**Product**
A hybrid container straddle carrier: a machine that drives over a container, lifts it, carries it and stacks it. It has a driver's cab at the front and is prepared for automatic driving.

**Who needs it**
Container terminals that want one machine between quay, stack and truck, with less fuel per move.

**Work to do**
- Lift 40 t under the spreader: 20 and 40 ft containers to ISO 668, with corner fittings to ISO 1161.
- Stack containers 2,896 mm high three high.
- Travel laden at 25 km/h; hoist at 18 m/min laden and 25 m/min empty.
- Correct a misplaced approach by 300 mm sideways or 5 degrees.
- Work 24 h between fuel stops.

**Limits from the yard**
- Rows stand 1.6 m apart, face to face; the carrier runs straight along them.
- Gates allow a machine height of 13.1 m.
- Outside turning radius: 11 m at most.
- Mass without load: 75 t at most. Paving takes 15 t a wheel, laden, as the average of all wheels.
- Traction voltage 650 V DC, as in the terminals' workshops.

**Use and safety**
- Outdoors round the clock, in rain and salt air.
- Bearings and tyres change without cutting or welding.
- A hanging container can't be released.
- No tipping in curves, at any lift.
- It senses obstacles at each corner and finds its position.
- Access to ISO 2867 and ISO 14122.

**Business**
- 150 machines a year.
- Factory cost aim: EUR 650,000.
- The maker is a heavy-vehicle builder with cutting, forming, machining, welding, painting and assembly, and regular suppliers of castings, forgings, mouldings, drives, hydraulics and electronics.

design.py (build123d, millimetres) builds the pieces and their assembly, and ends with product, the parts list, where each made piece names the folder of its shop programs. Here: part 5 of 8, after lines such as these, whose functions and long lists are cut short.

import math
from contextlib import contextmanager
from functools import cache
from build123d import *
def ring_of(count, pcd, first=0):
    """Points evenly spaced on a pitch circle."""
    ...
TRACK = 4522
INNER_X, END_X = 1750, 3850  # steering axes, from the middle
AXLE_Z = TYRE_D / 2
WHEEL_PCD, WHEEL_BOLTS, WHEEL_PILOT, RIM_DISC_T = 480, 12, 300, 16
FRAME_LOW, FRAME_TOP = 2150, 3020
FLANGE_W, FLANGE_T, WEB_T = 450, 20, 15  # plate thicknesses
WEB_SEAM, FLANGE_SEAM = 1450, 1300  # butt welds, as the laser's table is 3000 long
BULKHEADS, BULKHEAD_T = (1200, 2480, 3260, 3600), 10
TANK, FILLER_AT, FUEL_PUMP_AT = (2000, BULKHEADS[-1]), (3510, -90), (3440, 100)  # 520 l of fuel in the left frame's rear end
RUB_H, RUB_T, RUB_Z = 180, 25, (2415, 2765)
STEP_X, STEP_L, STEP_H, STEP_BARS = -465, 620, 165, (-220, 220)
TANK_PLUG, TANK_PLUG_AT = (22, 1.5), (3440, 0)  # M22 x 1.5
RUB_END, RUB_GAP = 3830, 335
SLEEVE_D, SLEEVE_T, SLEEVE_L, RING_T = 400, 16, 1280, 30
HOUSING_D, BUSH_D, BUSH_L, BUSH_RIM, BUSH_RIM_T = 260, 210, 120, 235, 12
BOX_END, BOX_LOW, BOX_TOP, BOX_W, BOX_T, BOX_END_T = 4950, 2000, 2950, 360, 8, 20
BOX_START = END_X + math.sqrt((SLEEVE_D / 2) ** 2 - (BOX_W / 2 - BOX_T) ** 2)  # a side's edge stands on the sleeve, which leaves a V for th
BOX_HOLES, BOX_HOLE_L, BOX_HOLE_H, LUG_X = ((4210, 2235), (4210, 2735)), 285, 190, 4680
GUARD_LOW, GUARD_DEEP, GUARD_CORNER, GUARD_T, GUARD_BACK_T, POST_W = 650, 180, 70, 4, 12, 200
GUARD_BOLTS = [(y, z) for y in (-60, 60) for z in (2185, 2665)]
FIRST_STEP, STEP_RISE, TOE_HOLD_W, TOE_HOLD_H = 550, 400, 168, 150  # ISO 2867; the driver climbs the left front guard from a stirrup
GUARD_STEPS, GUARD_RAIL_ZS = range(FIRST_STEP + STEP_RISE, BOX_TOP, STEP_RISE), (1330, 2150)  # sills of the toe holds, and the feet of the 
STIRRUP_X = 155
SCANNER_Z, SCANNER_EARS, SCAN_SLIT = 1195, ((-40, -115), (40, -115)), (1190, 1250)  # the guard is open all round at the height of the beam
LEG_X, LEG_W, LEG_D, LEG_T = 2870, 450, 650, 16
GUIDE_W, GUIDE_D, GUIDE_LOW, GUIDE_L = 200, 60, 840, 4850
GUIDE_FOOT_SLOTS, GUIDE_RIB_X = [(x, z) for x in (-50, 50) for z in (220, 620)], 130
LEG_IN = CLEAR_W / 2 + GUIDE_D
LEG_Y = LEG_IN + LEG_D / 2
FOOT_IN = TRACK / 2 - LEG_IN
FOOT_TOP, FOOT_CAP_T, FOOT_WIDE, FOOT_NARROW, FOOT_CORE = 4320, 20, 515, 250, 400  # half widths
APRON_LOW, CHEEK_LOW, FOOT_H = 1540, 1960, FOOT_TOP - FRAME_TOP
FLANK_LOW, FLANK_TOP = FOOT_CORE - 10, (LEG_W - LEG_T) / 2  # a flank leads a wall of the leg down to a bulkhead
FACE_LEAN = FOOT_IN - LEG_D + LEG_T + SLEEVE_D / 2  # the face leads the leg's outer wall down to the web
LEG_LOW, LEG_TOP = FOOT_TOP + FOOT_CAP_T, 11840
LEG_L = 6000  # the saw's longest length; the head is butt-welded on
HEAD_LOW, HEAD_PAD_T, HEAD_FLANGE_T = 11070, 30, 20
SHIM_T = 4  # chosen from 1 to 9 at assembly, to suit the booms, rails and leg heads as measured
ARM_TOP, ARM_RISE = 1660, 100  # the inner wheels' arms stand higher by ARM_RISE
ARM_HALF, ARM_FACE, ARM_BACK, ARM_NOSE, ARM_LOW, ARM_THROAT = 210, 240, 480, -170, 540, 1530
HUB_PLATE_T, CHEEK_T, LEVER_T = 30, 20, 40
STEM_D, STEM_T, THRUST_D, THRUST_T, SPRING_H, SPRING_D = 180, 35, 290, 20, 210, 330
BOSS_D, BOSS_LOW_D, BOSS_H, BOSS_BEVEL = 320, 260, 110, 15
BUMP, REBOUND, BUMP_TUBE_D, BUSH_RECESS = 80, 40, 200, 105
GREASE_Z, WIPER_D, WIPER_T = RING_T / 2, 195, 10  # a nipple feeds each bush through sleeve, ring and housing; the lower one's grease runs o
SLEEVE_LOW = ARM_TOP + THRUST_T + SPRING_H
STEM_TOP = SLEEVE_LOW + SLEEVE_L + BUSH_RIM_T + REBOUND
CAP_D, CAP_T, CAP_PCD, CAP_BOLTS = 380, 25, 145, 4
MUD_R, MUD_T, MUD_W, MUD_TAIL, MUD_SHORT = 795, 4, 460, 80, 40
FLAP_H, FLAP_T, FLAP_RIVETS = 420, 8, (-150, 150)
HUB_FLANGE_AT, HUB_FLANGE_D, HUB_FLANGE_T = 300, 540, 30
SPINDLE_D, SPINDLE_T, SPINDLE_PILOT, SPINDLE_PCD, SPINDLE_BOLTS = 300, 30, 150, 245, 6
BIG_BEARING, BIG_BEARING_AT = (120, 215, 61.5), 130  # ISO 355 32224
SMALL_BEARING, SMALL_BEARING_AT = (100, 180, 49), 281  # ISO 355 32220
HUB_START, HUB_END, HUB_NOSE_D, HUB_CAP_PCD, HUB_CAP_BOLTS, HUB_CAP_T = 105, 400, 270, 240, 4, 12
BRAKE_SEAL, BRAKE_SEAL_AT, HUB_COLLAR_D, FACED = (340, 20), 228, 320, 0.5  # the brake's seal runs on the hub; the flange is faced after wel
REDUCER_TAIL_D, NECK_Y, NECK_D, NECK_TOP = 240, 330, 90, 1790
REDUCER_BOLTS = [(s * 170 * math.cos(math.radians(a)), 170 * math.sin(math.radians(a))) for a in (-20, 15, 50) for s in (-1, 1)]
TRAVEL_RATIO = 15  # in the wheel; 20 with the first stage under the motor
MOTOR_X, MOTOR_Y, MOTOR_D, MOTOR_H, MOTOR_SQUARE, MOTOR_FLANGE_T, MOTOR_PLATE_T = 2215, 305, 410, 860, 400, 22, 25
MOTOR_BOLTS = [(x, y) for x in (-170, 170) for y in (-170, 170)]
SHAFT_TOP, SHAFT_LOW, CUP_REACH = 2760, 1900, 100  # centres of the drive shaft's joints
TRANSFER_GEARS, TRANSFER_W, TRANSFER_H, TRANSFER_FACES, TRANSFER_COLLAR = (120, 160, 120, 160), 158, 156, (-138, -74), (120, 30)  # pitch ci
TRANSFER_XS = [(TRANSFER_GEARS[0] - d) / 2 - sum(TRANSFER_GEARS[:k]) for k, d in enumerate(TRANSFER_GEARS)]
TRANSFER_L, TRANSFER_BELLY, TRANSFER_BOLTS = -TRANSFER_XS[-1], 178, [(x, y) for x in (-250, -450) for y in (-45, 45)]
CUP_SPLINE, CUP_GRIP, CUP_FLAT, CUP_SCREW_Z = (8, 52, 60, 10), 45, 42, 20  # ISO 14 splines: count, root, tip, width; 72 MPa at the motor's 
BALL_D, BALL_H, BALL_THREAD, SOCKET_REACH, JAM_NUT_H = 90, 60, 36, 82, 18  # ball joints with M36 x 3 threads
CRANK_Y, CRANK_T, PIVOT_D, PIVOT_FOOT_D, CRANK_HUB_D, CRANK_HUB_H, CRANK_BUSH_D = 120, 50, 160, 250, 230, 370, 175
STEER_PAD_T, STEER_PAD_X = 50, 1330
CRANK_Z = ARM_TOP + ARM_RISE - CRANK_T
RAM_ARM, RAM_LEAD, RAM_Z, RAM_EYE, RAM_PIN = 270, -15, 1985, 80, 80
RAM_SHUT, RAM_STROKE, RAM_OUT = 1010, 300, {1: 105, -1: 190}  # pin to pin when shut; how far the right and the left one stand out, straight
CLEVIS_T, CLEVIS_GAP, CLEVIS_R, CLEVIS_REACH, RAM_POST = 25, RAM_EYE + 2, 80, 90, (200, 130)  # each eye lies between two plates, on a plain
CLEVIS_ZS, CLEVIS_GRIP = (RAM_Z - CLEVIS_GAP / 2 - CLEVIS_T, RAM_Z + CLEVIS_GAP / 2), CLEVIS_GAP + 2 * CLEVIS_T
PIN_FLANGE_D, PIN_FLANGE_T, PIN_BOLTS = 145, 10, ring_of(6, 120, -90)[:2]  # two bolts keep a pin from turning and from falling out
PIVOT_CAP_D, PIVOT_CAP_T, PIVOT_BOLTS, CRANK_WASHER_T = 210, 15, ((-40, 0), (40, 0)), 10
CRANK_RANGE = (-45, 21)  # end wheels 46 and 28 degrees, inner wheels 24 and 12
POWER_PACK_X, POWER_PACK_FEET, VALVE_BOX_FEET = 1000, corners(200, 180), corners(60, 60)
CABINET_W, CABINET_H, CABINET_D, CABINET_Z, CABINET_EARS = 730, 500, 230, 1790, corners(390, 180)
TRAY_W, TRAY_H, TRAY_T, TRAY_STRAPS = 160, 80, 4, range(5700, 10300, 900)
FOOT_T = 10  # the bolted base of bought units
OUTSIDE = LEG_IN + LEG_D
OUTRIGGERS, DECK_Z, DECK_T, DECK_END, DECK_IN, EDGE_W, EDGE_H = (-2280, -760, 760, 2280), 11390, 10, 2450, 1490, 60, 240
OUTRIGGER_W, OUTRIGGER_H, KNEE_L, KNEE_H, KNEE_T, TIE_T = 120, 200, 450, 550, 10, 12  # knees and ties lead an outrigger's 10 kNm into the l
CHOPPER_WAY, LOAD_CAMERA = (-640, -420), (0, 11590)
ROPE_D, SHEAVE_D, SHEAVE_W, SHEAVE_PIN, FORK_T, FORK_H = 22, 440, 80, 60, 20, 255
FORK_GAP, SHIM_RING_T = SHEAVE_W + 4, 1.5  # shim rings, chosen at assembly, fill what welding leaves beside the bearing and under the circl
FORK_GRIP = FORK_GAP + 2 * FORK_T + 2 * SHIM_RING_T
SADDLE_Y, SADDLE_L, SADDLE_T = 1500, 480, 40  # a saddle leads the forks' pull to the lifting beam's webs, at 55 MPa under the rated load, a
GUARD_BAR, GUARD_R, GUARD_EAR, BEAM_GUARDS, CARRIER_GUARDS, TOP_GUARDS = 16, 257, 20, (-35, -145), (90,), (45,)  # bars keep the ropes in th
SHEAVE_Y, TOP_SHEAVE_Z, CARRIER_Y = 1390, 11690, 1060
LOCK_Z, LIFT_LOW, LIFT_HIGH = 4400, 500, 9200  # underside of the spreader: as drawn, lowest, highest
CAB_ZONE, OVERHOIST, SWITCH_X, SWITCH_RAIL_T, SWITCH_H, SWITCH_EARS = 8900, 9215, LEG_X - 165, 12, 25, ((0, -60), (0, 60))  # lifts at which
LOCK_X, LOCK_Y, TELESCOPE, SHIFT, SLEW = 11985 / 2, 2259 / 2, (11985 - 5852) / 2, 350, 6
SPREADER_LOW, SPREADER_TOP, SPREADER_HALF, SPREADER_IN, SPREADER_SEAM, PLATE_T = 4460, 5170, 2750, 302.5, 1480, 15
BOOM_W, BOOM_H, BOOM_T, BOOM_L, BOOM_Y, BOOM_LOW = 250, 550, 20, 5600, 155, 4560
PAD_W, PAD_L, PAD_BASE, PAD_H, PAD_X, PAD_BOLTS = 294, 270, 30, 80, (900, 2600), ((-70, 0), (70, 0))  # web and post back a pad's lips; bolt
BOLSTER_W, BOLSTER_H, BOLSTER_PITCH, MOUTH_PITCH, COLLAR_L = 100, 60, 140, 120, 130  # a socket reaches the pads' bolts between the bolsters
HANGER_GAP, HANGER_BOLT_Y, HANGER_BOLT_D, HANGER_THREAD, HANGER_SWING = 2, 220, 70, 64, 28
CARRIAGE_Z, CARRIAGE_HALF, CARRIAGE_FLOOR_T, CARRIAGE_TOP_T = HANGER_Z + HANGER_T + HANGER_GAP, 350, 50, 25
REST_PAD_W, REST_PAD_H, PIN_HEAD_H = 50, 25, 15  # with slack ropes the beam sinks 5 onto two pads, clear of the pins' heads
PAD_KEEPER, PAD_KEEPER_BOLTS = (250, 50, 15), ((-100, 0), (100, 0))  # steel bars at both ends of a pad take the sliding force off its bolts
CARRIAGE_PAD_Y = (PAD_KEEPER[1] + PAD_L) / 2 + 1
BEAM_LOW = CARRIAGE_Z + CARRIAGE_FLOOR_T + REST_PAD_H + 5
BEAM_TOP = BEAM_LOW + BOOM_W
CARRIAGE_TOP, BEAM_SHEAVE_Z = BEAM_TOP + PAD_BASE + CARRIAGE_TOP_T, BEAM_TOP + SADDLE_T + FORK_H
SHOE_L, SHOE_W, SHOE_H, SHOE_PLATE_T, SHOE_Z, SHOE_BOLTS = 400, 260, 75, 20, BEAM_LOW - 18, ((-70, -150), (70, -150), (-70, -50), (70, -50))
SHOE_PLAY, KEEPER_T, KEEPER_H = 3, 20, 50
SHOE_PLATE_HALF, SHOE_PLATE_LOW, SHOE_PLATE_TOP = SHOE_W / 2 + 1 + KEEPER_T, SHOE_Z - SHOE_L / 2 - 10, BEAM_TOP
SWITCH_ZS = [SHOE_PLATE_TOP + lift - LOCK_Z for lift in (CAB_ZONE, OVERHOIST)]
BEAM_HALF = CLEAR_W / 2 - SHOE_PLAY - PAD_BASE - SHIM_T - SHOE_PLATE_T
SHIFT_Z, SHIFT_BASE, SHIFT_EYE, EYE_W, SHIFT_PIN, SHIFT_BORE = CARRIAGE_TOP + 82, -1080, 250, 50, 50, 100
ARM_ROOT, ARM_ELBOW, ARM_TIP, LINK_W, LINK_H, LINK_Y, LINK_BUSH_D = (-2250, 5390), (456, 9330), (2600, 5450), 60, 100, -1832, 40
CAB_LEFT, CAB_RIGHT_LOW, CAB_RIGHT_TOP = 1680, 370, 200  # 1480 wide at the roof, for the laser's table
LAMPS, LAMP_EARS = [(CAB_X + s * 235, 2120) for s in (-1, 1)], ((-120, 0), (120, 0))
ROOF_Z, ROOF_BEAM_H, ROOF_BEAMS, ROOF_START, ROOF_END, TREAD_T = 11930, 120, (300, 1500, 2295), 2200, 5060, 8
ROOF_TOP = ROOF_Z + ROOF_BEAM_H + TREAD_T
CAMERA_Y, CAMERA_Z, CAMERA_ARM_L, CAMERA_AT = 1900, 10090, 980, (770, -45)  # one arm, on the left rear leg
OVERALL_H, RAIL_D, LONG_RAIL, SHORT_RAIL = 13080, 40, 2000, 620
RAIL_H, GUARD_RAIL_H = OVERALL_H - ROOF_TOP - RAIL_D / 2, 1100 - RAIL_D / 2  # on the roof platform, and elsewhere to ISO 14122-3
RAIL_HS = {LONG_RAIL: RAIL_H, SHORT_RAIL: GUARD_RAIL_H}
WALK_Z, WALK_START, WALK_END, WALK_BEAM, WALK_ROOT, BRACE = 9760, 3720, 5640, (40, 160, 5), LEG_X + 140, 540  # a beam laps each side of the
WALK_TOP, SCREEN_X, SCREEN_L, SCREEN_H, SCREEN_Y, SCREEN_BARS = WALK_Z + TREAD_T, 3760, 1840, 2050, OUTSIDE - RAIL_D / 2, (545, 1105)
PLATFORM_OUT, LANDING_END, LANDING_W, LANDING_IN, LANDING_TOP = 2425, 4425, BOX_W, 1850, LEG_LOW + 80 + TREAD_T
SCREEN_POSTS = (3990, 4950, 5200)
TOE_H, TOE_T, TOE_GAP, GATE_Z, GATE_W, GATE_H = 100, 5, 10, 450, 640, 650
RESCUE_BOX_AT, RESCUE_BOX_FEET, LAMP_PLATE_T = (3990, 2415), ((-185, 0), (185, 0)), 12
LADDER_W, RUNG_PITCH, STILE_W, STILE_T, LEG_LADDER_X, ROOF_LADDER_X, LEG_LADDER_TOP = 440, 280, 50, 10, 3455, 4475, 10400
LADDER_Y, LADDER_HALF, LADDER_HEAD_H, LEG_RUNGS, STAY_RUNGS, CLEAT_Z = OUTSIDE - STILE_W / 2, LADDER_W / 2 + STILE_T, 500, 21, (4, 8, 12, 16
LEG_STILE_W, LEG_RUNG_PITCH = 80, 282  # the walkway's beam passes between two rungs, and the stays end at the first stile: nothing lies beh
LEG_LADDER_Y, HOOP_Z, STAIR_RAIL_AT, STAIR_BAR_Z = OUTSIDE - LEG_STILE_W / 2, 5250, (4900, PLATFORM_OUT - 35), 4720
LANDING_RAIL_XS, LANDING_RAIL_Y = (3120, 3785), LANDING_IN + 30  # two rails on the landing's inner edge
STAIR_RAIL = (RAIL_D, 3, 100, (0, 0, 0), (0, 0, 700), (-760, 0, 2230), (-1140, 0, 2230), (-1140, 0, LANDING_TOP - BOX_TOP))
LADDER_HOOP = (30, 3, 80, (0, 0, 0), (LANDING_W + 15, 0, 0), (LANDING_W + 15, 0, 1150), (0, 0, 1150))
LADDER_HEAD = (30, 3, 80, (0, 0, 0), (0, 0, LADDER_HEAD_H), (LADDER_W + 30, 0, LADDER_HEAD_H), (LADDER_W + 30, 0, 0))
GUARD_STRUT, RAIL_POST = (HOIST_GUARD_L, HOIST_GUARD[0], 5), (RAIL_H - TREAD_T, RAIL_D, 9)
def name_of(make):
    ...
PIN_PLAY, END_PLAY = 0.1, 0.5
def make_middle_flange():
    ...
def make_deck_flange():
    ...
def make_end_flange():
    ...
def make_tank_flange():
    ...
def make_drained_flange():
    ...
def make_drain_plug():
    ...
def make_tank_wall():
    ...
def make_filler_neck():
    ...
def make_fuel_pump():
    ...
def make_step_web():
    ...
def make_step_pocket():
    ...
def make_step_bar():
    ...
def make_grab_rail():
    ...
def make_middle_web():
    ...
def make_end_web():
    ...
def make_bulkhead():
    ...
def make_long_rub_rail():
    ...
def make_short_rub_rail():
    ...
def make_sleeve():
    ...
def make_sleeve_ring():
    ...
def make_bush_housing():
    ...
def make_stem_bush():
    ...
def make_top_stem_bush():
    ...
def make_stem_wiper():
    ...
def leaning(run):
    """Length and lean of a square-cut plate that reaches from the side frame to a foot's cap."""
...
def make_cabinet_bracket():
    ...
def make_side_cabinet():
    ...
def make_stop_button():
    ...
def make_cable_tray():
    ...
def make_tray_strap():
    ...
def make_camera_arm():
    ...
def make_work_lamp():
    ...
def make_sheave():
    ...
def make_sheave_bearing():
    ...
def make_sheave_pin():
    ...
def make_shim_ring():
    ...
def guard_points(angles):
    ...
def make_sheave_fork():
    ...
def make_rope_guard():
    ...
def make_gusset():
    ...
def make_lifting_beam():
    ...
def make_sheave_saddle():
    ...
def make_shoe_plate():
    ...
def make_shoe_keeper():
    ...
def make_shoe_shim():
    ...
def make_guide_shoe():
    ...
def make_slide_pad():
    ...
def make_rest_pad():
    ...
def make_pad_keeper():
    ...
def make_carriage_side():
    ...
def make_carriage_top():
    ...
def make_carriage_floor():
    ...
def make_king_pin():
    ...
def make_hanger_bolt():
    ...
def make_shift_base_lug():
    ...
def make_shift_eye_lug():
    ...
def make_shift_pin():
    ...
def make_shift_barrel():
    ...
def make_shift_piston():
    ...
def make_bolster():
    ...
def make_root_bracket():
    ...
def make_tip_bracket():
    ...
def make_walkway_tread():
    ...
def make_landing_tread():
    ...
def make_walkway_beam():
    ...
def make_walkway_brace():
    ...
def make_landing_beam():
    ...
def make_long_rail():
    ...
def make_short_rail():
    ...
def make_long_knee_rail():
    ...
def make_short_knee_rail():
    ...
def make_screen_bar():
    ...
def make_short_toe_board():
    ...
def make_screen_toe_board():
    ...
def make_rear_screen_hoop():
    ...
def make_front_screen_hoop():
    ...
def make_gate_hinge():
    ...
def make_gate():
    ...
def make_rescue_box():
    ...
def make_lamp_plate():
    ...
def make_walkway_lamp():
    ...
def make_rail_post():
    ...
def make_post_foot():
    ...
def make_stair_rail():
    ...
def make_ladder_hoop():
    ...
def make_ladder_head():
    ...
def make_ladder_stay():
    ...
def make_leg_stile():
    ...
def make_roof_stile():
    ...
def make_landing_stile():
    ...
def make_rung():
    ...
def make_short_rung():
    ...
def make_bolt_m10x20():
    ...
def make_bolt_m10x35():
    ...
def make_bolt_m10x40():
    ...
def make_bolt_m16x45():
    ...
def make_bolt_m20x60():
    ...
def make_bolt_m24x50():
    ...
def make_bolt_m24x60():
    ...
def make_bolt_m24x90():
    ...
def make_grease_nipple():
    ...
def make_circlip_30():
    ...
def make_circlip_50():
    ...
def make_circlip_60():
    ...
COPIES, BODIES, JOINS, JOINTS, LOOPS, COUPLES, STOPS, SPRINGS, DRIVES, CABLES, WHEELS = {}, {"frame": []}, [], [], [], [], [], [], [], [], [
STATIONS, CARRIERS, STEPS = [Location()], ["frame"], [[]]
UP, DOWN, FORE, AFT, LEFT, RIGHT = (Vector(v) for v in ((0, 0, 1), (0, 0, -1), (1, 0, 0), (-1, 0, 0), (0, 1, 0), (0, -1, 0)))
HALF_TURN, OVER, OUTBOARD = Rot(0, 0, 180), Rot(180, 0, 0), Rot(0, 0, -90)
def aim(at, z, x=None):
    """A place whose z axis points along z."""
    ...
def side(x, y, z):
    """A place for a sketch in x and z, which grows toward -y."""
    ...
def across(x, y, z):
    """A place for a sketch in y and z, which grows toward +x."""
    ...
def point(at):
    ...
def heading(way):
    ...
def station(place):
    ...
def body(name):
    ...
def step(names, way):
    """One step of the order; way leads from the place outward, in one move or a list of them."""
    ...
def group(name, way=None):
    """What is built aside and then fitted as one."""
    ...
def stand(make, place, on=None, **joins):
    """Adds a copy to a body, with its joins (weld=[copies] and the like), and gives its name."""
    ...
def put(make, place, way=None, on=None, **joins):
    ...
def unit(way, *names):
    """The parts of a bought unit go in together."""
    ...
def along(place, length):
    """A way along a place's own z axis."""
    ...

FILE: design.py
def bolts(make, face, points, on=None, way=None):
    """Bolts whose heads bear on the plane of face."""
    length = int(make.__name__.rpartition("x")[2])
    step([stand(make, face * Pos(x, y), on) for x, y in points], way or along(face, length + 10))


def clip(d, place, pin, on=None, way=None):
    put({30: make_circlip_30, 50: make_circlip_50, 60: make_circlip_60}[d], place, way or along(place, 30), on, snap=pin)


def fit_nipple(d, z):
    """A grease nipple on the +x side of a round piece."""
    put(make_grease_nipple, aim((d / 2, 0, z), FORE), FORE * 30)


def joint(name, kind, on, moves, at, axis, span=None, **more):
    JOINTS.append({"name": name, "type": kind, "on": on, "moves": moves, "at": point(at), "axis": heading(Vector(axis).normalized()), **({"range": span} if span else {}), **more})
    return name


def loop(first, second, at, axis=UP, **more):
    LOOPS.append({"between": [first, second], "at": point(at), "axis": heading(Vector(axis).normalized()), **more})


def drive(name, by, rated, peak, speed, **more):
    DRIVES.append({"joint": name, "by": list(by), "rated": rated, "peak": peak, "speed": speed, **more})


def copies(make):
    return [place * make() for place in COPIES[name_of(make)]]

def weld_side_frame(ahead):
    """One side frame with its legs; ahead is the way along x to the cab. Gives the copies that later pieces are fixed to."""
    web_z, top_z, face = FRAME_LOW + FLANGE_T, FRAME_TOP - FLANGE_T, SLEEVE_D / 2
    got = {"low": put(make_middle_flange, Pos(0, 0, FRAME_LOW))}
    turn, bulkheads = {1: Location(), -1: HALF_TURN}, {-1: [], 0: [], 1: []}
    tank = {1: TANK if ahead < 0 else (), -1: ()}
    for s in (1, -1):
        low = got["low", s] = put(make_drained_flange, turn[s] * Pos(0, 0, FRAME_LOW), UP * 100, weld=got["low"])
        for x, rise in ((INNER_X, ARM_RISE), (END_X, 0)):
            with station(Pos(s * x, 0, SLEEVE_LOW + rise) * OUTBOARD), group("sleeve", UP * 500):
                sleeve = got["sleeve", s * x] = put(make_sleeve, Pos(), weld=low)
                for mouth in (Pos(0, 0, BUSH_RECESS), Pos(0, 0, SLEEVE_L) * OVER):
                    ring = put(make_sleeve_ring, mouth, along(mouth, -200), weld=sleeve)
                    got.setdefault(("housings", s * x), []).append((put(make_bush_housing, mouth, along(mouth, -300), weld=ring), mouth))
        for x in sorted({*BULKHEADS, *tank[s]}):
            bulkheads[s * (x > WEB_SEAM)].append(put(make_tank_wall if x in tank[s] else make_bulkhead, across(s * x - BULKHEAD_T / 2, 0, web_z), UP * 100, weld=low if x > FLANGE_SEAM else got["low"]))
    pockets = []
    for y, way, make in ((face + WEB_T, LEFT, make_middle_web), (-face, RIGHT, make_step_web)):
        middle = got["web", way.Y, 0] = put(make, side(0, y, web_z), way * 100, weld=[got["low"], *bulkheads[0], *pockets])
        for z in RUB_Z if make is make_middle_web else ():
            pockets.append(put(make_step_pocket, side(STEP_X, 0, z), RIGHT * 500, weld=middle))
            pockets.append(put(make_step_pocket, side(STEP_X, 0, z) * HALF_TURN, UP * 700, weld=[middle, pockets[-1]]))
        for s in (1, -1):
            got["web", way.Y, s] = put(make_end_web, side(s * (END_X + WEB_SEAM) / 2, y, web_z), way * 100, weld=[middle, got["low", s], got["sleeve", s * INNER_X], got["sleeve", s * END_X], *bulkheads[s]])
    got["top"] = put(make_deck_flange, Pos(0, 0, top_z), UP * 400, weld=[got["web", y, 0] for y in (1, -1)])
    for s in (1, -1):
        walls = [name for name in bulkheads[s] if name.startswith(name_of(make_tank_wall))]
        got["top", s] = put(make_tank_flange if tank[s] else make_end_flange, turn[s] * Pos(0, 0, top_z), UP * 400, weld=[got["top"], got["web", 1, s], got["web", -1, s], got["sleeve", s * INNER_X], got["sleeve", s * END_X], *walls])
        if tank[s]:
            put(make_filler_neck, Pos(*FILLER_AT, FRAME_TOP), UP * 100, weld=got["top", s])
    put(make_grab_rail, Pos(20, -160, FRAME_TOP) if ahead > 0 else Pos(-740, -160, FRAME_TOP), UP * 100, weld=got["top"])
    for z in RUB_Z:
        step([stand(make_step_bar, Pos(STEP_X + u, -face - WEB_T - 6, z), weld=got["web", -1, 0]) for u in STEP_BARS], RIGHT * 100)
        for make, x, s in ((make_long_rub_rail, STEP_X + RUB_GAP, 1), (make_short_rub_rail, -RUB_END, -1)):
            put(make, across(x, -face - WEB_T - RUB_T / 2, z + RUB_H / 2), RIGHT * 100, weld=[got["web", -1, 0], got["web", -1, s]])
    for s in (1, -1):
        with station(turn[s]):  # end box
            lids = [put(make_box_lid, Pos(END_X, 0, z), FORE * 300, weld=got["sleeve", s * END_X]) for z in (BOX_LOW, BOX_TOP - BOX_T)]
            got["lid", s] = lids[1]
            end = put(make_box_end, across(BOX_END - BOX_END_T, 0, BOX_LOW), FORE * 100, weld=lids)
            rib = put(make_box_end, across(LUG_X - BOX_END_T / 2, 0, BOX_LOW), LEFT * 400, weld=lids)  # a second one stands under the lifting lug
            sides = {k: put(make_box_side, side(BOX_START, k * (BOX_W - BOX_T) / 2 + BOX_T / 2, BOX_LOW), LEFT * k * 100, weld=[*lids, end, rib, got["sleeve", s * END_X]]) for k in (1, -1)}
            for z in RUB_Z:
                put(make_box_rub_rail, across(BOX_END - 585, -s * (BOX_W + RUB_T) / 2, z + RUB_H / 2 - 10), RIGHT * s * 100, weld=sides[-s])
            put(make_lifting_lug, side(LUG_X, 10, BOX_TOP), UP * 100, weld=lids[1])
        with station(Pos(s * LEG_X, 0, 0)):  # leg foot and leg
            cheeks = [put(make_foot_cheek, across(k * FLANK_LOW - WEB_T / 2, 0, 0), LEFT * 300, weld=got["web", 1, s]) for k in (1, -1)]
            apron = put(make_foot_apron, side(0, FOOT_IN, FRAME_TOP), LEFT * 100, weld=cheeks)
            waist = FRAME_TOP + FOOT_H / 2
            flanks = [put(make_foot_flank, Pos(k * (FLANK_LOW + FLANK_TOP) / 2, 0, waist) * Rot(0, -k * leaning(FLANK_LOW - FLANK_TOP)[1], 0) * across(-WEB_T / 2, 0, 0), UP * 1400, weld=[apron, cheek, got["top", s]]) for k, cheek in zip((1, -1), cheeks)]
            front = put(make_foot_face, Pos(0, (FACE_LEAN - WEB_T) / 2 - face, waist) * Rot(-leaning(FACE_LEAN)[1], 0, 0) * side(0, WEB_T / 2, 0), RIGHT * 100, weld=[got["top", s], *flanks])
            cap = got["cap", s] = put(make_foot_cap, Pos(0, 0, FOOT_TOP), UP * 100, weld=[apron, front, *flanks])
            foot = put(make_guide_foot, side(0, FOOT_IN, GUIDE_LOW), LEFT * 100, weld=apron)
            step([stand(make_guide_foot_rib, Pos(k * GUIDE_RIB_X, FOOT_IN - WEB_T - 15, GUIDE_LOW + 100), weld=foot) for k in (1, -1)], RIGHT * 100)
            middle = FOOT_IN - LEG_D / 2
            leg = got["leg", s] = put(make_leg, Pos(0, middle, LEG_LOW), UP * 100, weld=cap)
            head = put(make_leg_head, Pos(0, middle, LEG_LOW + LEG_L), UP * 100, weld=leg)
            put(make_leg_cap, Pos(0, middle, LEG_TOP), UP * 100, weld=head)
            pad = got["pad", s] = put(make_head_pad, aim((s * LEG_W / 2, middle, HEAD_LOW), FORE * s, LEFT * s), FORE * s * 100, weld=head)
            put(make_bolster, aim((s * (LEG_W + BOLSTER_H) / 2, middle, HEAD_LOW - BOLSTER_W / 2), RIGHT, UP), FORE * s * 100, weld=[head, pad])
            rail = put(make_guide_rail, Pos(0, FOOT_IN + GUIDE_D / 2, GUIDE_LOW), LEFT * 100, weld=[foot, apron, leg])
            put(make_guide_rail, Pos(0, FOOT_IN + GUIDE_D / 2, GUIDE_LOW + GUIDE_L), LEFT * 100, weld=[rail, leg])
        put(make_motor_plate, Pos(s * MOTOR_X, MOTOR_Y, FRAME_TOP) * (Pos() if s > 0 else Pos(0, 0, MOTOR_PLATE_T) * Rot(0, 180, 0)), UP * 100, weld=got["top", s])
    under = FRAME_LOW - STEER_PAD_T
    pad = put(make_steering_pad, Pos(0, 0, under), DOWN * 100, weld=got["low"])
    put(make_crank_pivot, Pos(0, CRANK_Y, under) * OVER, DOWN * 100, weld=pad)
    pad = put(make_steering_pad, Pos(ahead * STEER_PAD_X, 0, under), DOWN * 100, weld=[got["low"], got["low", ahead]])
    with station(Pos(RAM_LEAD + ahead * (RAM_SHUT + RAM_OUT[ahead]), CRANK_Y - RAM_ARM, 0) * turn[ahead]):
        post = put(make_ram_post, Pos(CLEVIS_REACH + RAM_POST[0] / 2, 0, under) * OVER, DOWN * 100, weld=pad)
        for z in CLEVIS_ZS[::-1]:
            put(make_ram_lug, Pos(0, 0, z), DOWN * 300, weld=post)
    return got


def fit_free_hub(arm, wheel):
    axle = side(0, ARM_FACE, AXLE_Z)
    with station(axle):
        put(make_spindle, Pos(), UP * 600)
        brake, _ = unit(UP * 400, stand(make_parking_brake, Pos(0, 0, SPINDLE_T)), stand(make_parking_discs, Pos(0, 0, SPINDLE_T), wheel))
        put(make_brake_seal, Pos(0, 0, BRAKE_SEAL_AT + BRAKE_SEAL[1]) * OVER, UP * 200, press=brake)
        bolts(make_bolt_m24x90, Pos(0, 0, -HUB_PLATE_T) * OVER, ring_of(SPINDLE_BOLTS, SPINDLE_PCD))
        big, small = Pos(0, 0, BIG_BEARING_AT + BIG_BEARING[2]) * OVER, Pos(0, 0, SMALL_BEARING_AT)
        with body(wheel), group("hub", UP * 400):
            hub = put(make_hub, Pos())
            put(make_hub_flange, Pos(0, 0, HUB_FLANGE_AT + FACED), UP * 200, weld=hub)
            unit(DOWN * 150, stand(make_inner_bearing_cup, big, press=hub), stand(make_inner_bearing_cone, big, arm))
            put(make_hub_seal, Pos(0, 0, HUB_START + 2), DOWN * 50, press=hub)
        unit(UP * 200, stand(make_outer_bearing_cup, small, wheel, press=hub), stand(make_outer_bearing_cone, small))
        put(make_lock_nut, small * Pos(0, 0, SMALL_BEARING[2]), UP * 150)
        put(make_cap_seal, Pos(0, 0, HUB_END - 1.5), UP * 50, wheel)
        put(make_hub_cap, Pos(0, 0, HUB_END), UP * 50, wheel)
        bolts(make_bolt_m10x35, Pos(0, 0, HUB_END + HUB_CAP_T), ring_of(HUB_CAP_BOLTS, HUB_CAP_PCD), wheel)


def fit_wheel_unit(tag, s, driven, got):
    """One wheel arm with its spring, hub and wheel, on the end s of the side frame."""
    x, rise = (INNER_X, ARM_RISE) if driven else (END_X, 0)
    top, arm, wheel = ARM_TOP + rise, f"{tag} arm", f"{tag} wheel"
    with station(Pos(s * x, 0, 0)):
        with station(Pos(0, 0, SLEEVE_LOW + rise) * OUTBOARD):
            lower, upper = [put(make, mouth, along(mouth, -300), press=housing) for make, (housing, mouth) in zip((make_stem_bush, make_top_stem_bush), got["housings", s * x])]
            put(make_stem_wiper, Pos(0, 0, SLEEVE_L + BUSH_RIM_T - WIPER_T), UP * 50, press=upper)
            for z in (BUSH_RECESS + GREASE_Z, SLEEVE_L - GREASE_Z):
                fit_nipple(SLEEVE_D, z)
        with body(arm), group("wheel arm", DOWN * 1900):
            plate = put(make_reducer_plate if driven else make_spindle_plate, side(0, ARM_FACE + HUB_PLATE_T, AXLE_Z))
            cheeks = [put(make_inner_arm_cheek if driven else make_end_arm_cheek, across(k * (ARM_HALF + CHEEK_T / 2) - CHEEK_T / 2, 0, 0), FORE * k * 100, weld=plate) for k in (1, -1)]
            throat = put(make_arm_throat, Pos(0, 0, top - BOSS_H), RIGHT * 500, weld=[plate, *cheeks])
            put(make_arm_back, side(0, ARM_BACK, 1120), LEFT * 100, weld=cheeks)
            flip = Pos(0, 0, LEVER_T) * Rot(0, 180, 0) if s < 0 and not driven else Pos()
            lever = put(make_inner_lever if driven else make_end_lever, Pos(0, 0, top - LEVER_T) * flip, UP * 100, weld=[plate, *cheeks])
            boss = put(make_stem_boss, Pos(0, 0, top), UP * 200, weld=[lever, throat])
            put(make_stem, Pos(0, 0, STEM_TOP + rise), UP * 200, weld=boss)
            facing = HALF_TURN if s > 0 and not driven else Pos()
            wall = put(make_inner_skirt if driven else make_end_skirt, Pos(0, ARM_FACE - MUD_T / 2, 0) * facing * side(0, MUD_T / 2, AXLE_Z), DOWN * 1200, weld=plate)
            with station(Pos(0, ARM_FACE - MUD_T - MUD_W / 2, AXLE_Z) * facing):
                put(make_inner_mudguard if driven else make_end_mudguard, side(0, 0, 0), DOWN * 1200, weld=wall)
                for k in (Pos(), HALF_TURN) if driven else (Pos(),):
                    with station(k):
                        put(make_mud_flap, across(MUD_R + MUD_T, 0, 0), FORE * 100)
                        step([stand(make_flap_rivet, across(MUD_R + MUD_T + FLAP_T, y, -50)) for y in FLAP_RIVETS], FORE * 40)
            if driven:
                axle = side(0, ARM_FACE, AXLE_Z)
                _, hub, shaft = unit(DOWN * 1400, stand(make_reducer_case, axle), stand(make_reducer_hub, axle, wheel), stand(make_reducer_input, Pos(0, NECK_Y, AXLE_Z), f"{tag} input"))
                bolts(make_bolt_m24x60, axle * Pos(0, 0, -HUB_PLATE_T) * Rot(0, 180, 0), REDUCER_BOLTS)
                got["input", s] = shaft, hub
            else:
                fit_free_hub(arm, wheel)
            ring = put(make_thrust_ring, Pos(0, 0, top), UP * 1700)
            bump = put(make_bump_tube, Pos(0, 0, top + THRUST_T), UP * 1700, rests=ring)
            spring = put(make_rubber_spring, Pos(0, 0, top + THRUST_T), UP * 1700)
        with body(arm):
            with group("stem cap", UP * 100):
                cap = put(make_stem_cap, Pos(0, 0, STEM_TOP + rise))
                if driven:
                    put(make_hose_hoop, Pos(-160, 0, STEM_TOP + rise + CAP_T), UP * 50, weld=cap)
            bolts(make_bolt_m16x45, Pos(0, 0, STEM_TOP + rise + CAP_T), ring_of(CAP_BOLTS, CAP_PCD))
        with body(wheel):
            tyre, _ = unit(RIGHT * 600, stand(make_tyre, side(0, 0, AXLE_Z)), stand(make_rim, side(0, 0, AXLE_Z)))
            bolts(make_bolt_m24x50, side(0, ARM_FACE - HUB_FLANGE_AT - HUB_FLANGE_T - RIM_DISC_T, AXLE_Z), ring_of(WHEEL_BOLTS, WHEEL_PCD))
        joint(f"{tag} stem", "turn-slide", "frame", arm, (0, 0, SLEEVE_LOW + rise), UP, {"slide": [-REBOUND, BUMP], "turn": sorted((-s * (25 if driven else 47), s * (12 if driven else 29)))})
        joint(wheel, "hinge", arm, wheel, (0, 0, AXLE_Z), LEFT * heading(LEFT)[1])
        WHEELS.append([wheel, tyre])
        STOPS.extend({"joint": f"{tag} stem.slide", "at": at, "between": pair} for at, pair in ((-REBOUND, [cap, upper]), (BUMP, [bump, lower])))
        SPRINGS.append({"copy": spring, "from": [arm, point((0, 0, top + THRUST_T))], "to": ["frame", point((0, 0, top + THRUST_T + SPRING_H))]})


def fit_travel_drive(tag, s, got):
    """An inner wheel with its motor, transfer gearbox and drive shaft; the wheel arm rises into the hanging shaft."""
    upper, lower = Vector(s * (MOTOR_X - TRANSFER_L), MOTOR_Y, SHAFT_TOP), Vector(s * INNER_X, NECK_Y, SHAFT_LOW)
    run = (lower - upper).normalized()
    level = (FORE - run * run.X).normalized()
    tube, spline, arm, stub, *train = (f"{tag} {part}" for part in ("drive tube", "drive spline", "arm", "input", "rotor", "first idler", "second idler", "transfer output"))
    rotor, output = train[0], train[-1]
    axes = [Pos(s * (MOTOR_X + x), MOTOR_Y, FRAME_TOP) for x in TRANSFER_XS]
    case, seat = axes[0] * (Pos() if s > 0 else HALF_TURN), axes[0] * Pos(0, 0, MOTOR_PLATE_T)
    _, *gears = unit([DOWN * 50, LEFT * 600], stand(make_transfer_case, case), *map(stand, (make_transfer_wheel, make_transfer_idler, make_transfer_wheel, make_transfer_output), axes, train))
    bolts(make_bolt_m16x45, case * Pos(0, 0, MOTOR_PLATE_T), TRANSFER_BOLTS)
    motor = unit(UP * 200, stand(make_teal_travel_stator if tag.startswith("right rear") else make_travel_stator, seat), stand(make_travel_rotor, seat, rotor))
    bolts(make_bolt_m16x45, seat * Pos(0, 0, MOTOR_FLANGE_T), MOTOR_BOLTS)
    top, outer, inner, low = unit([DOWN * 50, LEFT * 600], stand(make_joint_cup, aim(upper, DOWN, AFT), output), stand(make_drive_tube, aim(upper, run, level), tube),
                                  stand(make_drive_spline, aim(lower, -run, level), spline), stand(make_joint_cup, aim(lower, UP, FORE), stub))
    bolts(make_bolt_m10x20, aim(upper + UP * (CUP_REACH - CUP_SCREW_Z) + LEFT * CUP_FLAT, LEFT), [(0, 0)], output)
    fit_wheel_unit(tag, s, True, got)
    bolts(make_bolt_m10x20, aim(lower + DOWN * (CUP_REACH - CUP_SCREW_Z) + LEFT * CUP_FLAT, LEFT), [(0, 0)], stub)
    joint(stub, "hinge", arm, stub, lower, UP)
    for name, axis in zip(train, axes):
        joint(name, "hinge", "frame", name, axis.position + DOWN * TRANSFER_H / 2, UP)
    joint(tube, "ball", "frame", tube, upper, -run, [-12, 12])
    joint(spline, "slide", tube, spline, lower, run, [-90, 60])
    loop(spline, stub, lower, type="ball")
    COUPLES.append({"follows": stub, "drive": f"{tag} wheel", "ratio": TRAVEL_RATIO, "between": list(got["input", s]), "unit": True})
    # Each constant-velocity joint passes the turn on one to one; the upper one's centre lies on the output's axis and so stands still in the frame
    COUPLES.append({"follows": f"{tube}.turn", "drive": stub, "ratio": 1, "between": [inner, low]})
    COUPLES.append({"follows": output, "drive": f"{tube}.turn", "ratio": 1, "between": [top, outer]})
    COUPLES.extend({"follows": train[k - 1], "drive": train[k], "ratio": -TRANSFER_GEARS[k] / TRANSFER_GEARS[k - 1], "between": gears[k - 1:k + 1], "unit": True} for k in range(len(train) - 1, 0, -1))
    drive(f"{tag} wheel", motor, 9000, 22500, 640, brake=True)


def fit_rod(name, make, start, stop, first, second, way):
    """A steering rod with a ball joint at each end, whose studs are screwed into two levers."""
    start, stop = Vector(start), Vector(stop)
    run, reach = (stop - start).normalized(), ((stop - start).length - make().bounding_box().size.Z) / 2
    with body(name), group("rod", [UP * 37, *way]):
        put(make, aim(start + run * reach, run))
        for at, inward, carrier in ((start, run, first), (stop, -run, second)):
            with group("rod end", inward * -100):
                unit(None, stand(make_ball_socket, aim(at, UP - inward * inward.Z, inward)), stand(make_ball_stud, Pos(at - UP * BALL_H), carrier))
                put(make_jam_nut, aim(at + inward * reach, -inward, inward.cross(UP)), inward * 100)
    joint(name, "ball", first, name, start, UP, {"tilt": [-4, 4], "lean": [-4, 4], "turn": [-55, 55]})
    loop(name, second, stop, type="ball")


def fit_steering(hand, tags, ahead):
    crank, barrel, piston = f"{hand} crank", f"{hand} steering barrel", f"{hand} steering piston"
    eye, base = (Vector(RAM_LEAD + x, CRANK_Y - RAM_ARM, RAM_Z) for x in (0, ahead * (RAM_SHUT + RAM_OUT[ahead])))
    foot, lead = Pos(0, CRANK_Y, CRANK_Z - 20), Rot(0, 0, math.degrees(math.atan2(RAM_LEAD, RAM_ARM)))
    with body(crank), group("crank", DOWN * 400):
        hub = put(make_crank_hub, foot)
        put(make_crank, Pos(0, CRANK_Y, CRANK_Z), DOWN * 100, weld=hub)
        for z in CLEVIS_ZS:
            put(make_ram_lever, Pos(0, CRANK_Y, z) * lead, UP * 200, weld=hub)
        for mouth in (foot, foot * Pos(0, 0, CRANK_HUB_H) * OVER):
            put(make_crank_bush, mouth, along(mouth, -100), press=hub)
        with station(foot):
            fit_nipple(CRANK_HUB_D, CRANK_HUB_H / 2)
    put(make_crank_washer, foot * OVER, DOWN * 50)
    put(make_pivot_cap, foot * OVER * Pos(0, 0, CRANK_WASHER_T), DOWN * 50)
    bolts(make_bolt_m16x45, foot * OVER * Pos(0, 0, CRANK_WASHER_T + PIVOT_CAP_T), PIVOT_BOLTS)
    ram = unit(RIGHT * 400, stand(make_steering_barrel, aim(base, UP * -ahead, AFT * ahead), barrel), stand(make_steering_piston, aim(eye, UP, AFT * ahead), piston))
    for at, turn, on in ((eye, lead, crank), (base, Pos() if ahead > 0 else HALF_TURN, "frame")):
        seat = Pos(at + DOWN * CLEVIS_GRIP / 2) * turn
        put(make_crank_pin, seat, [DOWN * (CLEVIS_GRIP + 8), RIGHT * 400], on)
        bolts(make_bolt_m10x35, seat * Pos(0, 0, -PIN_FLANGE_T) * OVER, [(x, -y) for x, y in PIN_BOLTS], on)
    joint(f"{hand} steering", "hinge", "frame", crank, (0, CRANK_Y, CRANK_Z), UP, list(CRANK_RANGE))
    joint(barrel, "hinge", "frame", barrel, base, UP, [-5, 5])
    joint(piston, "slide", barrel, piston, eye, AFT * ahead, [-RAM_OUT[ahead], RAM_STROKE - RAM_OUT[ahead]])
    loop(piston, crank, eye)
    drive(f"{hand} steering", ram, 42000, 71000, 15)  # 265 kN on an arm of 160 to 270
    for s in (1, -1):
        inner, outer = tags[s]
        run = Vector(inner_ball(s, 1)) - Vector(end_ball(s))
        fit_rod(f"{outer} rod", make_track_rod, inner_ball(s, 1), end_ball(s), f"{inner} arm", f"{outer} arm", [run * 0.2, RIGHT * 15, run * 0.58, LEFT * 600])
        fit_rod(f"{inner} rod", make_drag_rod, crank_ball(s), inner_ball(s, -1), crank, f"{inner} arm", [Vector(-100, 130), LEFT * 900] if s < 0 else [LEFT * 600])


def fit_guard(climbed):
    with group("guard", FORE * 100):
        back = put(make_guard_back, across(BOX_END, 0, GUARD_LOW))
        put(make_guard_post, Pos(BOX_END - POST_W / 2, 0, GUARD_LOW), AFT * 100, weld=back)
        treads = [put(make_guard_tread, Pos(BOX_END + GUARD_BACK_T, 0, z - TREAD_T), FORE * 100, weld=back) for z in GUARD_STEPS if climbed]
        toe, nose = (put(make, Pos(BOX_END + GUARD_BACK_T, 0, z), FORE * 200, weld=[back, *behind]) for make, z, behind in ((make_guard_toe, GUARD_LOW, treads[:1]), (make_guard_nose, SCAN_SLIT[1], treads[1:])))
        if climbed:
            cheeks = [put(make_stirrup_cheek, side(BOX_END, (s * (BOX_W + TREAD_T) + TREAD_T) / 2, GUARD_LOW), LEFT * s * 100, weld=[back, toe]) for s in (1, -1)]
            put(make_short_rung, side(BOX_END + STIRRUP_X, 0, FIRST_STEP), FORE * 100, weld=cheeks)
            for s in (1, -1):
                out = (FORE + LEFT * s).normalized()
                chamfer = Vector(BOX_END + GUARD_BACK_T + GUARD_DEEP - (GUARD_T + GUARD_CORNER) / 2, s * (BOX_W - GUARD_T - GUARD_CORNER) / 2)
                step([stand(make_grab_rail, aim(chamfer + out * GUARD_T / 2 + UP * z, out, UP), weld=nose) for z in GUARD_RAIL_ZS], out * 100)
        put(make_scanner, across(BOX_END + GUARD_BACK_T, 0, SCANNER_Z), FORE * 250)
        bolts(make_bolt_m10x20, across(BOX_END + GUARD_BACK_T + 10, 0, SCANNER_Z), SCANNER_EARS)
    bolts(make_bolt_m20x60, across(BOX_END + GUARD_BACK_T, 0, 0), GUARD_BOLTS)


def mount(make, place, feet, bolt=None, lift=200):
    """A bought unit on its base, with its bolts."""
    name = put(make, place, along(place, lift))
    bolts(bolt or make_bolt_m10x20, place * Pos(0, 0, FOOT_T), feet)
    return name


def pinned(make, d, place, grip, on=None, way=None):
    """A headed pin through a grip that starts at place, with its circlip."""
    pin = put(make, place, along(place, -grip - 20), on)
    clip(d, place * Pos(0, 0, grip + END_PLAY), pin, on, way)


def fit_sheave(name, centre, way):
    """A sheave between its two fork plates; the z of centre is its axis."""
    outside = FORK_GAP / 2 + FORK_T
    with group("sheave", way):
        unit(None, stand(make_sheave, centre, name), stand(make_sheave_bearing, centre))
        for face in (centre, centre * OVER):
            put(make_shim_ring, face * Pos(0, 0, SHEAVE_W / 2), along(face, 30))
    pin = put(make_sheave_pin, centre * Pos(0, 0, -outside), along(centre, -FORK_GRIP - 15))
    for k in range(2):
        put(make_shim_ring, centre * Pos(0, 0, outside + k * SHIM_RING_T), along(centre, 30))
    clip(SHEAVE_PIN, centre * Pos(0, 0, FORK_GRIP + END_PLAY - outside), pin)
    joint(name, "hinge", CARRIERS[-1], name, centre.position, along(centre, 1))


def weld_forks(make, guards, centre, way, base):
    plates = [put(make, centre * Pos(0, 0, z), way, weld=base) for z in (-FORK_GAP / 2 - FORK_T, FORK_GAP / 2)]
    step([stand(make_rope_guard, centre * Pos(*at), weld=plates) for at in guard_points(guards)], UP * 300)


def weld_rail(length, foot, floor):
    """A guard rail along the x of foot: a long one has two posts, a short one a toe board. Gives the knee rail."""
    hoop, knee = {LONG_RAIL: (make_long_rail, make_long_knee_rail), SHORT_RAIL: (make_short_rail, make_short_knee_rail)}[length]
    with station(foot):
        bases = [floor] if isinstance(floor, str) else list(floor)
        for k in (1, 2) if length > SHORT_RAIL else ():
            plate = put(make_post_foot, Pos(k * length / 3, 0, 0), UP * 100, weld=floor if isinstance(floor, str) else floor[k - 1])
            bases.append(put(make_rail_post, Pos(k * length / 3, 0, TREAD_T), UP * 100, weld=plate))
        frame = put(hoop, Pos(), UP * 100, weld=bases)
        if length == SHORT_RAIL:
            put(make_short_toe_board, across(-RAIL_D / 2, -(RAIL_D + TOE_T) / 2, TOE_GAP + TOE_H / 2), RIGHT * 25, weld=frame)
        return put(knee, across(-RAIL_D / 2, RAIL_D / 2 + 4, RAIL_HS[length] / 2), LEFT * 25, weld=frame)


def weld_ladder(make, foot, rungs, base, width=LADDER_W, way=LEFT * 100, pitch=RUNG_PITCH):
    """Two stiles, side by side along the x of foot, and their rungs."""
    with station(foot):
        stiles = [put(make, Pos(s * (width + STILE_T) / 2, 0, 0), way, weld=b) for s, b in zip((-1, 1), base)]
        step([stand(make_rung if width == LADDER_W else make_short_rung, across(0, 0, pitch * (k + 1)), weld=stiles) for k in range(rungs)], way)
    return stiles


WALKWAY_LAMP = aim((4150, OUTSIDE, WALK_TOP + 870), RIGHT, UP)
ROOF_LAMP = aim((2450, PLATFORM_OUT - 35 - RAIL_D / 2, ROOF_TOP + RAIL_H / 2 + 265), RIGHT, UP)

def weld_access(leg, cap, lid):
    """Landing, walkway and ladders on the left front leg."""
    wide, high, _ = WALK_BEAM
    low = [put(make_landing_beam, across(LEG_X + LEG_W / 2, y, LEG_LOW + 40), FORE * 100, weld=[cap, leg]) for y in (PLATFORM_OUT - 40, PLATFORM_OUT - LANDING_W + 40, LANDING_IN + 40)]
    landing = put(make_landing_tread, Pos(0, 0, LANDING_TOP - TREAD_T), UP * 100, weld=low)
    weld_ladder(make_landing_stile, Pos(LANDING_END - STILE_W / 2, PLATFORM_OUT - LANDING_W / 2, BOX_TOP) * Rot(0, 0, -90), 4, low, LANDING_W)
    rail = put(make_stair_rail, Pos(*STAIR_RAIL_AT, BOX_TOP), UP * 100, weld=[lid, landing])
    put(make_short_knee_rail, across(STAIR_RAIL_AT[0] + STAIR_RAIL[-1][0] - RAIL_D / 2, STAIR_RAIL_AT[1] + RAIL_D / 2 + 4, STAIR_BAR_Z), LEFT * 100, weld=rail)
    inner, outer = (put(make_walkway_beam, across(WALK_ROOT, y + way.Y * wide / 2, WALK_Z - high / 2), way * 100, weld=leg) for y, way in ((LEG_IN, RIGHT), (OUTSIDE, LEFT)))
    put(make_walkway_brace, side(WALK_ROOT, LEG_IN, WALK_Z), RIGHT * 100, weld=[inner, leg])
    walkway = put(make_walkway_tread, Pos(0, 0, WALK_Z), UP * 100, weld=[inner, outer])
    stiles = weld_ladder(make_leg_stile, Pos(LEG_LADDER_X, LEG_LADDER_Y, LANDING_TOP), LEG_RUNGS, [[landing, outer]] * 2, way=[RIGHT * 150, UP * 8000], pitch=LEG_RUNG_PITCH)
    head = put(make_ladder_head, Pos(LEG_LADDER_X - (LADDER_W + LADDER_HEAD[0]) / 2, LEG_LADDER_Y, LEG_LADDER_TOP), UP * 100, weld=stiles)
    put(make_rung, across(LEG_LADDER_X, LEG_LADDER_Y, LANDING_TOP + LEG_RUNG_PITCH * (LEG_RUNGS + 1)), LEFT * 100, weld=head)
    step([stand(make_ladder_stay, across(LEG_X + LEG_W / 2, LEG_LADDER_Y - wide / 2, LANDING_TOP + LEG_RUNG_PITCH * k), weld=[leg, stiles[0]]) for k in STAY_RUNGS], LEFT * 100)
    hoop = put(make_ladder_hoop, Pos(LEG_LADDER_X + LADDER_HALF, LEG_LADDER_Y, HOOP_Z), FORE * 100, weld=stiles[1])
    put(make_short_rung, across(LEG_LADDER_X + LADDER_HALF + LANDING_W / 2, LEG_LADDER_Y, HOOP_Z + LADDER_HOOP[-1][2] / 2), LEFT * 100, weld=[stiles[1], hoop])
    for x in LANDING_RAIL_XS:
        weld_rail(SHORT_RAIL, Pos(x, LANDING_RAIL_Y, LANDING_TOP), landing)
    stiles = weld_ladder(make_roof_stile, Pos(ROOF_LADDER_X, LADDER_Y, WALK_TOP), 11, [walkway] * 2)
    put(make_short_knee_rail, across(ROOF_LADDER_X - LADDER_HALF, OUTSIDE + 4, OVERALL_H - 15), LEFT * 100, weld=stiles)
    hoops = [put(make, Pos(SCREEN_X, SCREEN_Y, WALK_TOP), LEFT * 100, weld=[walkway, stile]) for make, stile in zip((make_rear_screen_hoop, make_front_screen_hoop), stiles)]
    bars = [put(make_screen_bar, across(SCREEN_X - RAIL_D / 2, OUTSIDE + 4, WALK_TOP + z), LEFT * 100, weld=hoops + stiles) for z in SCREEN_BARS]
    step([stand(make_rail_post, Pos(x, SCREEN_Y, WALK_TOP + SCREEN_H - RAIL_POST[0]), weld=[hoops[x > ROOF_LADDER_X], bars[1]]) for x in SCREEN_POSTS], [DOWN * 20, RIGHT * 100])
    put(make_screen_toe_board, across(SCREEN_X - RAIL_D / 2, OUTSIDE + TOE_T / 2, WALK_TOP + TOE_H / 2), LEFT * 100, weld=[walkway, *hoops, *stiles])
    put(make_lamp_plate, WALKWAY_LAMP, RIGHT * 100, weld=bars[1])
    weld_rail(SHORT_RAIL, Pos(SCREEN_X + SCREEN_L, CAB_LEFT + 60, WALK_TOP) * Rot(0, 0, 90), walkway)
    hinge = Pos(SCREEN_X, SCREEN_Y - RAIL_D / 2 - 30, WALK_TOP + GATE_Z) * Rot(0, 0, -90)
    gate = unit(RIGHT * 100, stand(make_gate_hinge, hinge, weld=hoops[0]), stand(make_gate, hinge, "walkway gate"))
    joint("walkway gate", "hinge", "frame", "walkway gate", hinge.position, UP, [0, 90], holds_by="hand")
    STOPS.extend({"joint": "walkway gate", "at": at, "between": list(gate)} for at in (0, 90))
    mount(make_rescue_box, Pos(*RESCUE_BOX_AT, WALK_TOP), RESCUE_BOX_FEET, lift=100)
    mount(make_walkway_lamp, WALKWAY_LAMP * Pos(0, 0, LAMP_PLATE_T), LAMP_EARS)


REAR_CAMERA, DOWN_CAMERA = aim((-LEG_X - LEG_W / 2, CAMERA_Y, CAMERA_Z), LEFT, AFT), aim((OUTRIGGERS[-1] + TIE_T / 2, *LOAD_CAMERA), FORE, DOWN)
SIDES = {"right": (Pos(0, -TRACK / 2, 0), 1), "left": (HALF_TURN * Pos(0, -TRACK / 2, 0), -1)}


def build_side(hand):
    place, ahead = SIDES[hand]
    tags = {s: [f"{hand} {'front' if s == ahead else 'rear'} {row}" for row in ("inner", "end")] for s in (1, -1)}
    with station(place):
        got = weld_side_frame(ahead)
        put(make_cabinet_bracket, side(ahead * LEG_X, 20, CABINET_Z), DOWN * 100, weld=got["low", ahead])
    y, rear = -ahead * LEG_Y, got["leg", -ahead]
    tray = put(make_cable_tray, Pos(LEG_W / 2 - LEG_X, y - ahead * 100, LEG_LOW + 60) * Rot(0, 0, -90), FORE * 100, weld=rear)
    step([stand(make_tray_strap, side(LEG_W / 2 - LEG_X + TRAY_H + 3, y - ahead * 100, z), weld=tray) for z in TRAY_STRAPS], FORE * 100)
    if hand == "right":
        put(make_root_bracket, side(ARM_ROOT[0], LINK_Y - LINK_W / 2 - 1, ARM_ROOT[1]), FORE * 100, weld=rear)
    else:
        weld_access(*(got[key, ahead] for key in ("leg", "cap", "lid")))
        put(make_switch_rail, side(SWITCH_X, LEG_IN, 0), RIGHT * 100, weld=got["leg", ahead])
        for z in SWITCH_ZS:
            mount(make_limit_switch, side(SWITCH_X, LEG_IN - SWITCH_RAIL_T, z), SWITCH_EARS)
        put(make_camera_arm, REAR_CAMERA, AFT * 100, weld=rear)
        mount(make_work_lamp, REAR_CAMERA * Pos(*CAMERA_AT, LAMP_PLATE_T), LAMP_EARS)
    with station(place):
        for s in (1, -1):
            fit_travel_drive(tags[s][0], s, got)
            fit_wheel_unit(tags[s][1], s, False, got)
        fit_steering(hand, tags, ahead)
        for s in (1, -1):
            with station(Pos() if s > 0 else HALF_TURN):
                fit_guard(hand == "left" and s == ahead)
        if hand == "left":
            mount(make_fuel_pump, Pos(*FUEL_PUMP_AT, FRAME_TOP), VALVE_BOX_FEET, make_bolt_m10x35, lift=900)
            put(make_drain_plug, Pos(*TANK_PLUG_AT, FRAME_LOW) * OVER, DOWN * 100)
        cabinet = side(ahead * LEG_X, 10, CABINET_Z)
        mount(make_side_cabinet, cabinet, CABINET_EARS, lift=400)
        put(make_stop_button, cabinet * Pos(-280, 160, CABINET_D - 20), RIGHT * 60)
        with station(Pos(0, 0, FRAME_TOP) * (Pos() if ahead > 0 else HALF_TURN)):
            mount(make_power_pack, Pos(-POWER_PACK_X, 0, 0), POWER_PACK_FEET, make_bolt_m10x35)
            mount(make_valve_box, Pos(), VALVE_BOX_FEET, make_bolt_m10x35)
            mount(make_valve_station, Pos(POWER_PACK_X, 0, 0), POWER_PACK_FEET, make_bolt_m10x35)
            put(make_accumulator, Pos(POWER_PACK_X + 120, 0, 330), UP * 100)
    return {(s * ahead, -ahead): got["pad", s] for s in (1, -1)}


ENDS = {"front": Location(), "rear": HALF_TURN}


def build_lifting_beam(end):
    """A lifting beam with its shoes, sheaves, carriage and side-shift cylinder."""
    beam, carriage = f"{end} lifting beam", f"{end} carriage"
    with station(ENDS[end] * Pos(LEG_X, 0, 0)):
        with body(beam):
            tube = put(make_lifting_beam, side(0, 0, BEAM_LOW + BOOM_W / 2))
        with body(carriage), group("carriage", LEFT * 2100):
            floor = put(make_carriage_floor, Pos(0, 0, CARRIAGE_Z))
            put(make_king_pin, Pos(0, 0, CARRIAGE_Z + CARRIAGE_FLOOR_T) * OVER, UP * 200, weld=floor)
            step([stand(make_hanger_bolt, Pos(0, s * HANGER_BOLT_Y, CARRIAGE_Z + CARRIAGE_FLOOR_T) * OVER, weld=floor) for s in (1, -1)], UP * 250)
            sides = [put(make_carriage_side, across(s * (PAD_W + 2 + PLATE_T) / 2 - PLATE_T / 2, 0, CARRIAGE_Z), FORE * s * 100, weld=floor) for s in (1, -1)]
            with group("carriage top", UP * 100):
                top = put(make_carriage_top, Pos(0, 0, BEAM_TOP + PAD_BASE), weld=sides)
                put(make_pad_keeper, Pos(0, 0, BEAM_TOP + PAD_BASE) * OVER, DOWN * 100, weld=top)
            for x in (-EYE_W / 2 - 0.5 - PLATE_T, EYE_W / 2 + 0.5):
                put(make_shift_eye_lug, across(x, SHIFT_EYE, SHIFT_Z), UP * 100, weld=top)
        with body(beam):
            for s, turn in ((1, Pos()), (-1, HALF_TURN)):
                with station(turn):
                    plate = put(make_shoe_plate, side(0, -BEAM_HALF, SHOE_Z), RIGHT * 100, weld=tube)
                    put(make_gusset, aim((PLATE_T / 2, -BEAM_HALF, BEAM_LOW), AFT, LEFT), DOWN * 100, weld=[plate, tube])
                    keepers = [put(make_shoe_keeper, Pos(k * (SHOE_PLATE_HALF - KEEPER_T / 2), -BEAM_HALF - SHOE_PLATE_T - KEEPER_H / 2, SHOE_PLATE_LOW), RIGHT * 100, weld=plate) for k in (-1, 1)]
                    saddle = put(make_sheave_saddle, Pos(0, -SADDLE_Y, BEAM_TOP), UP * 100, weld=[tube, plate])
                    weld_forks(make_sheave_fork, BEAM_GUARDS, across(0, -SHEAVE_Y, BEAM_SHEAVE_Z), UP * 100, saddle)
                    if end == "front" and s > 0:
                        put(make_tip_bracket, aim((ARM_TIP[0] - LEG_X, LINK_Y + 1.5 * LINK_W + 2, ARM_TIP[1]), LEFT, AFT), AFT * 100, weld=keepers[0])
                    if end == "front" and s < 0:  # a third bar, laid flat, is the flag that the limit switches see
                        flag = Pos(SHOE_PLATE_HALF + KEEPER_H / 2, KEEPER_T / 2 - BEAM_HALF - SHOE_PLATE_T - KEEPER_H, SHOE_PLATE_LOW) * Rot(0, 0, 90)
                        put(make_shoe_keeper, flag, FORE * 100, weld=keepers[1])
            for x in (-EYE_W / 2 - 0.5 - PLATE_T, EYE_W / 2 + 0.5):
                put(make_shift_base_lug, across(x, SHIFT_BASE, SHIFT_Z), LEFT * 200, weld=tube)
        with body(carriage):
            for s in (1, -1):
                pad, keeper = aim((0, s * CARRIAGE_PAD_Y, BEAM_TOP + PAD_BASE), DOWN, LEFT), Pos(0, s * 2 * CARRIAGE_PAD_Y, BEAM_TOP + PAD_BASE)
                put(make_slide_pad, pad, [LEFT * s * 350, UP * 200])
                bolts(make_bolt_m10x40, pad * Pos(0, 0, -CARRIAGE_TOP_T) * OVER, PAD_BOLTS)
                put(make_pad_keeper, keeper * OVER, [LEFT * s * 100, UP * 200])
                bolts(make_bolt_m16x45, keeper * Pos(0, 0, CARRIAGE_TOP_T), PAD_KEEPER_BOLTS)
                rest = across(0, s * 2 * CARRIAGE_PAD_Y, CARRIAGE_Z + CARRIAGE_FLOOR_T + REST_PAD_H / 2)
                put(make_rest_pad, rest, [LEFT * s * 100, DOWN * 300])
                for face in (rest, rest * OVER):
                    bolts(make_bolt_m10x35, face * Pos(0, 0, PAD_W / 2 + 1 + PLATE_T), [(0, 0)])
        ram = unit(UP * 200, stand(make_shift_barrel, across(0, SHIFT_BASE, SHIFT_Z), beam), stand(make_shift_piston, across(0, SHIFT_EYE, SHIFT_Z), carriage))
        for y, on in ((SHIFT_BASE, beam), (SHIFT_EYE, carriage)):
            pinned(make_shift_pin, SHIFT_PIN, across(-EYE_W / 2 - 0.5 - PLATE_T, y, SHIFT_Z), EYE_W + 2 * PLATE_T + 1, on)
        with body(beam):
            for s, turn in ((1, Pos()), (-1, HALF_TURN)):
                with station(turn):
                    put(make_shoe_shim, side(0, -BEAM_HALF - SHOE_PLATE_T, SHOE_Z), RIGHT * 100)
                    put(make_guide_shoe, aim((0, -BEAM_HALF - SHOE_PLATE_T - SHIM_T, SHOE_Z), RIGHT, UP), RIGHT * 100)
                    bolts(make_bolt_m10x40, aim((0, -BEAM_HALF, SHOE_Z), LEFT, AFT), SHOE_BOLTS)
                    fit_sheave(f"{end} beam sheave {1 + (s < 0)}", across(0, -SHEAVE_Y, BEAM_SHEAVE_Z), UP * 500)
        joint("hoist" if end == "front" else "rear hoist", "slide", "frame", beam, (0, 0, BEAM_LOW), UP, [LIFT_LOW - LOCK_Z, LIFT_HIGH - LOCK_Z])
        joint(f"{end} side shift", "slide", beam, carriage, (0, 0, BEAM_TOP), LEFT * heading(LEFT)[1], [-SHIFT, SHIFT])
        drive(f"{end} side shift", ram, 105000, 117000, 70)
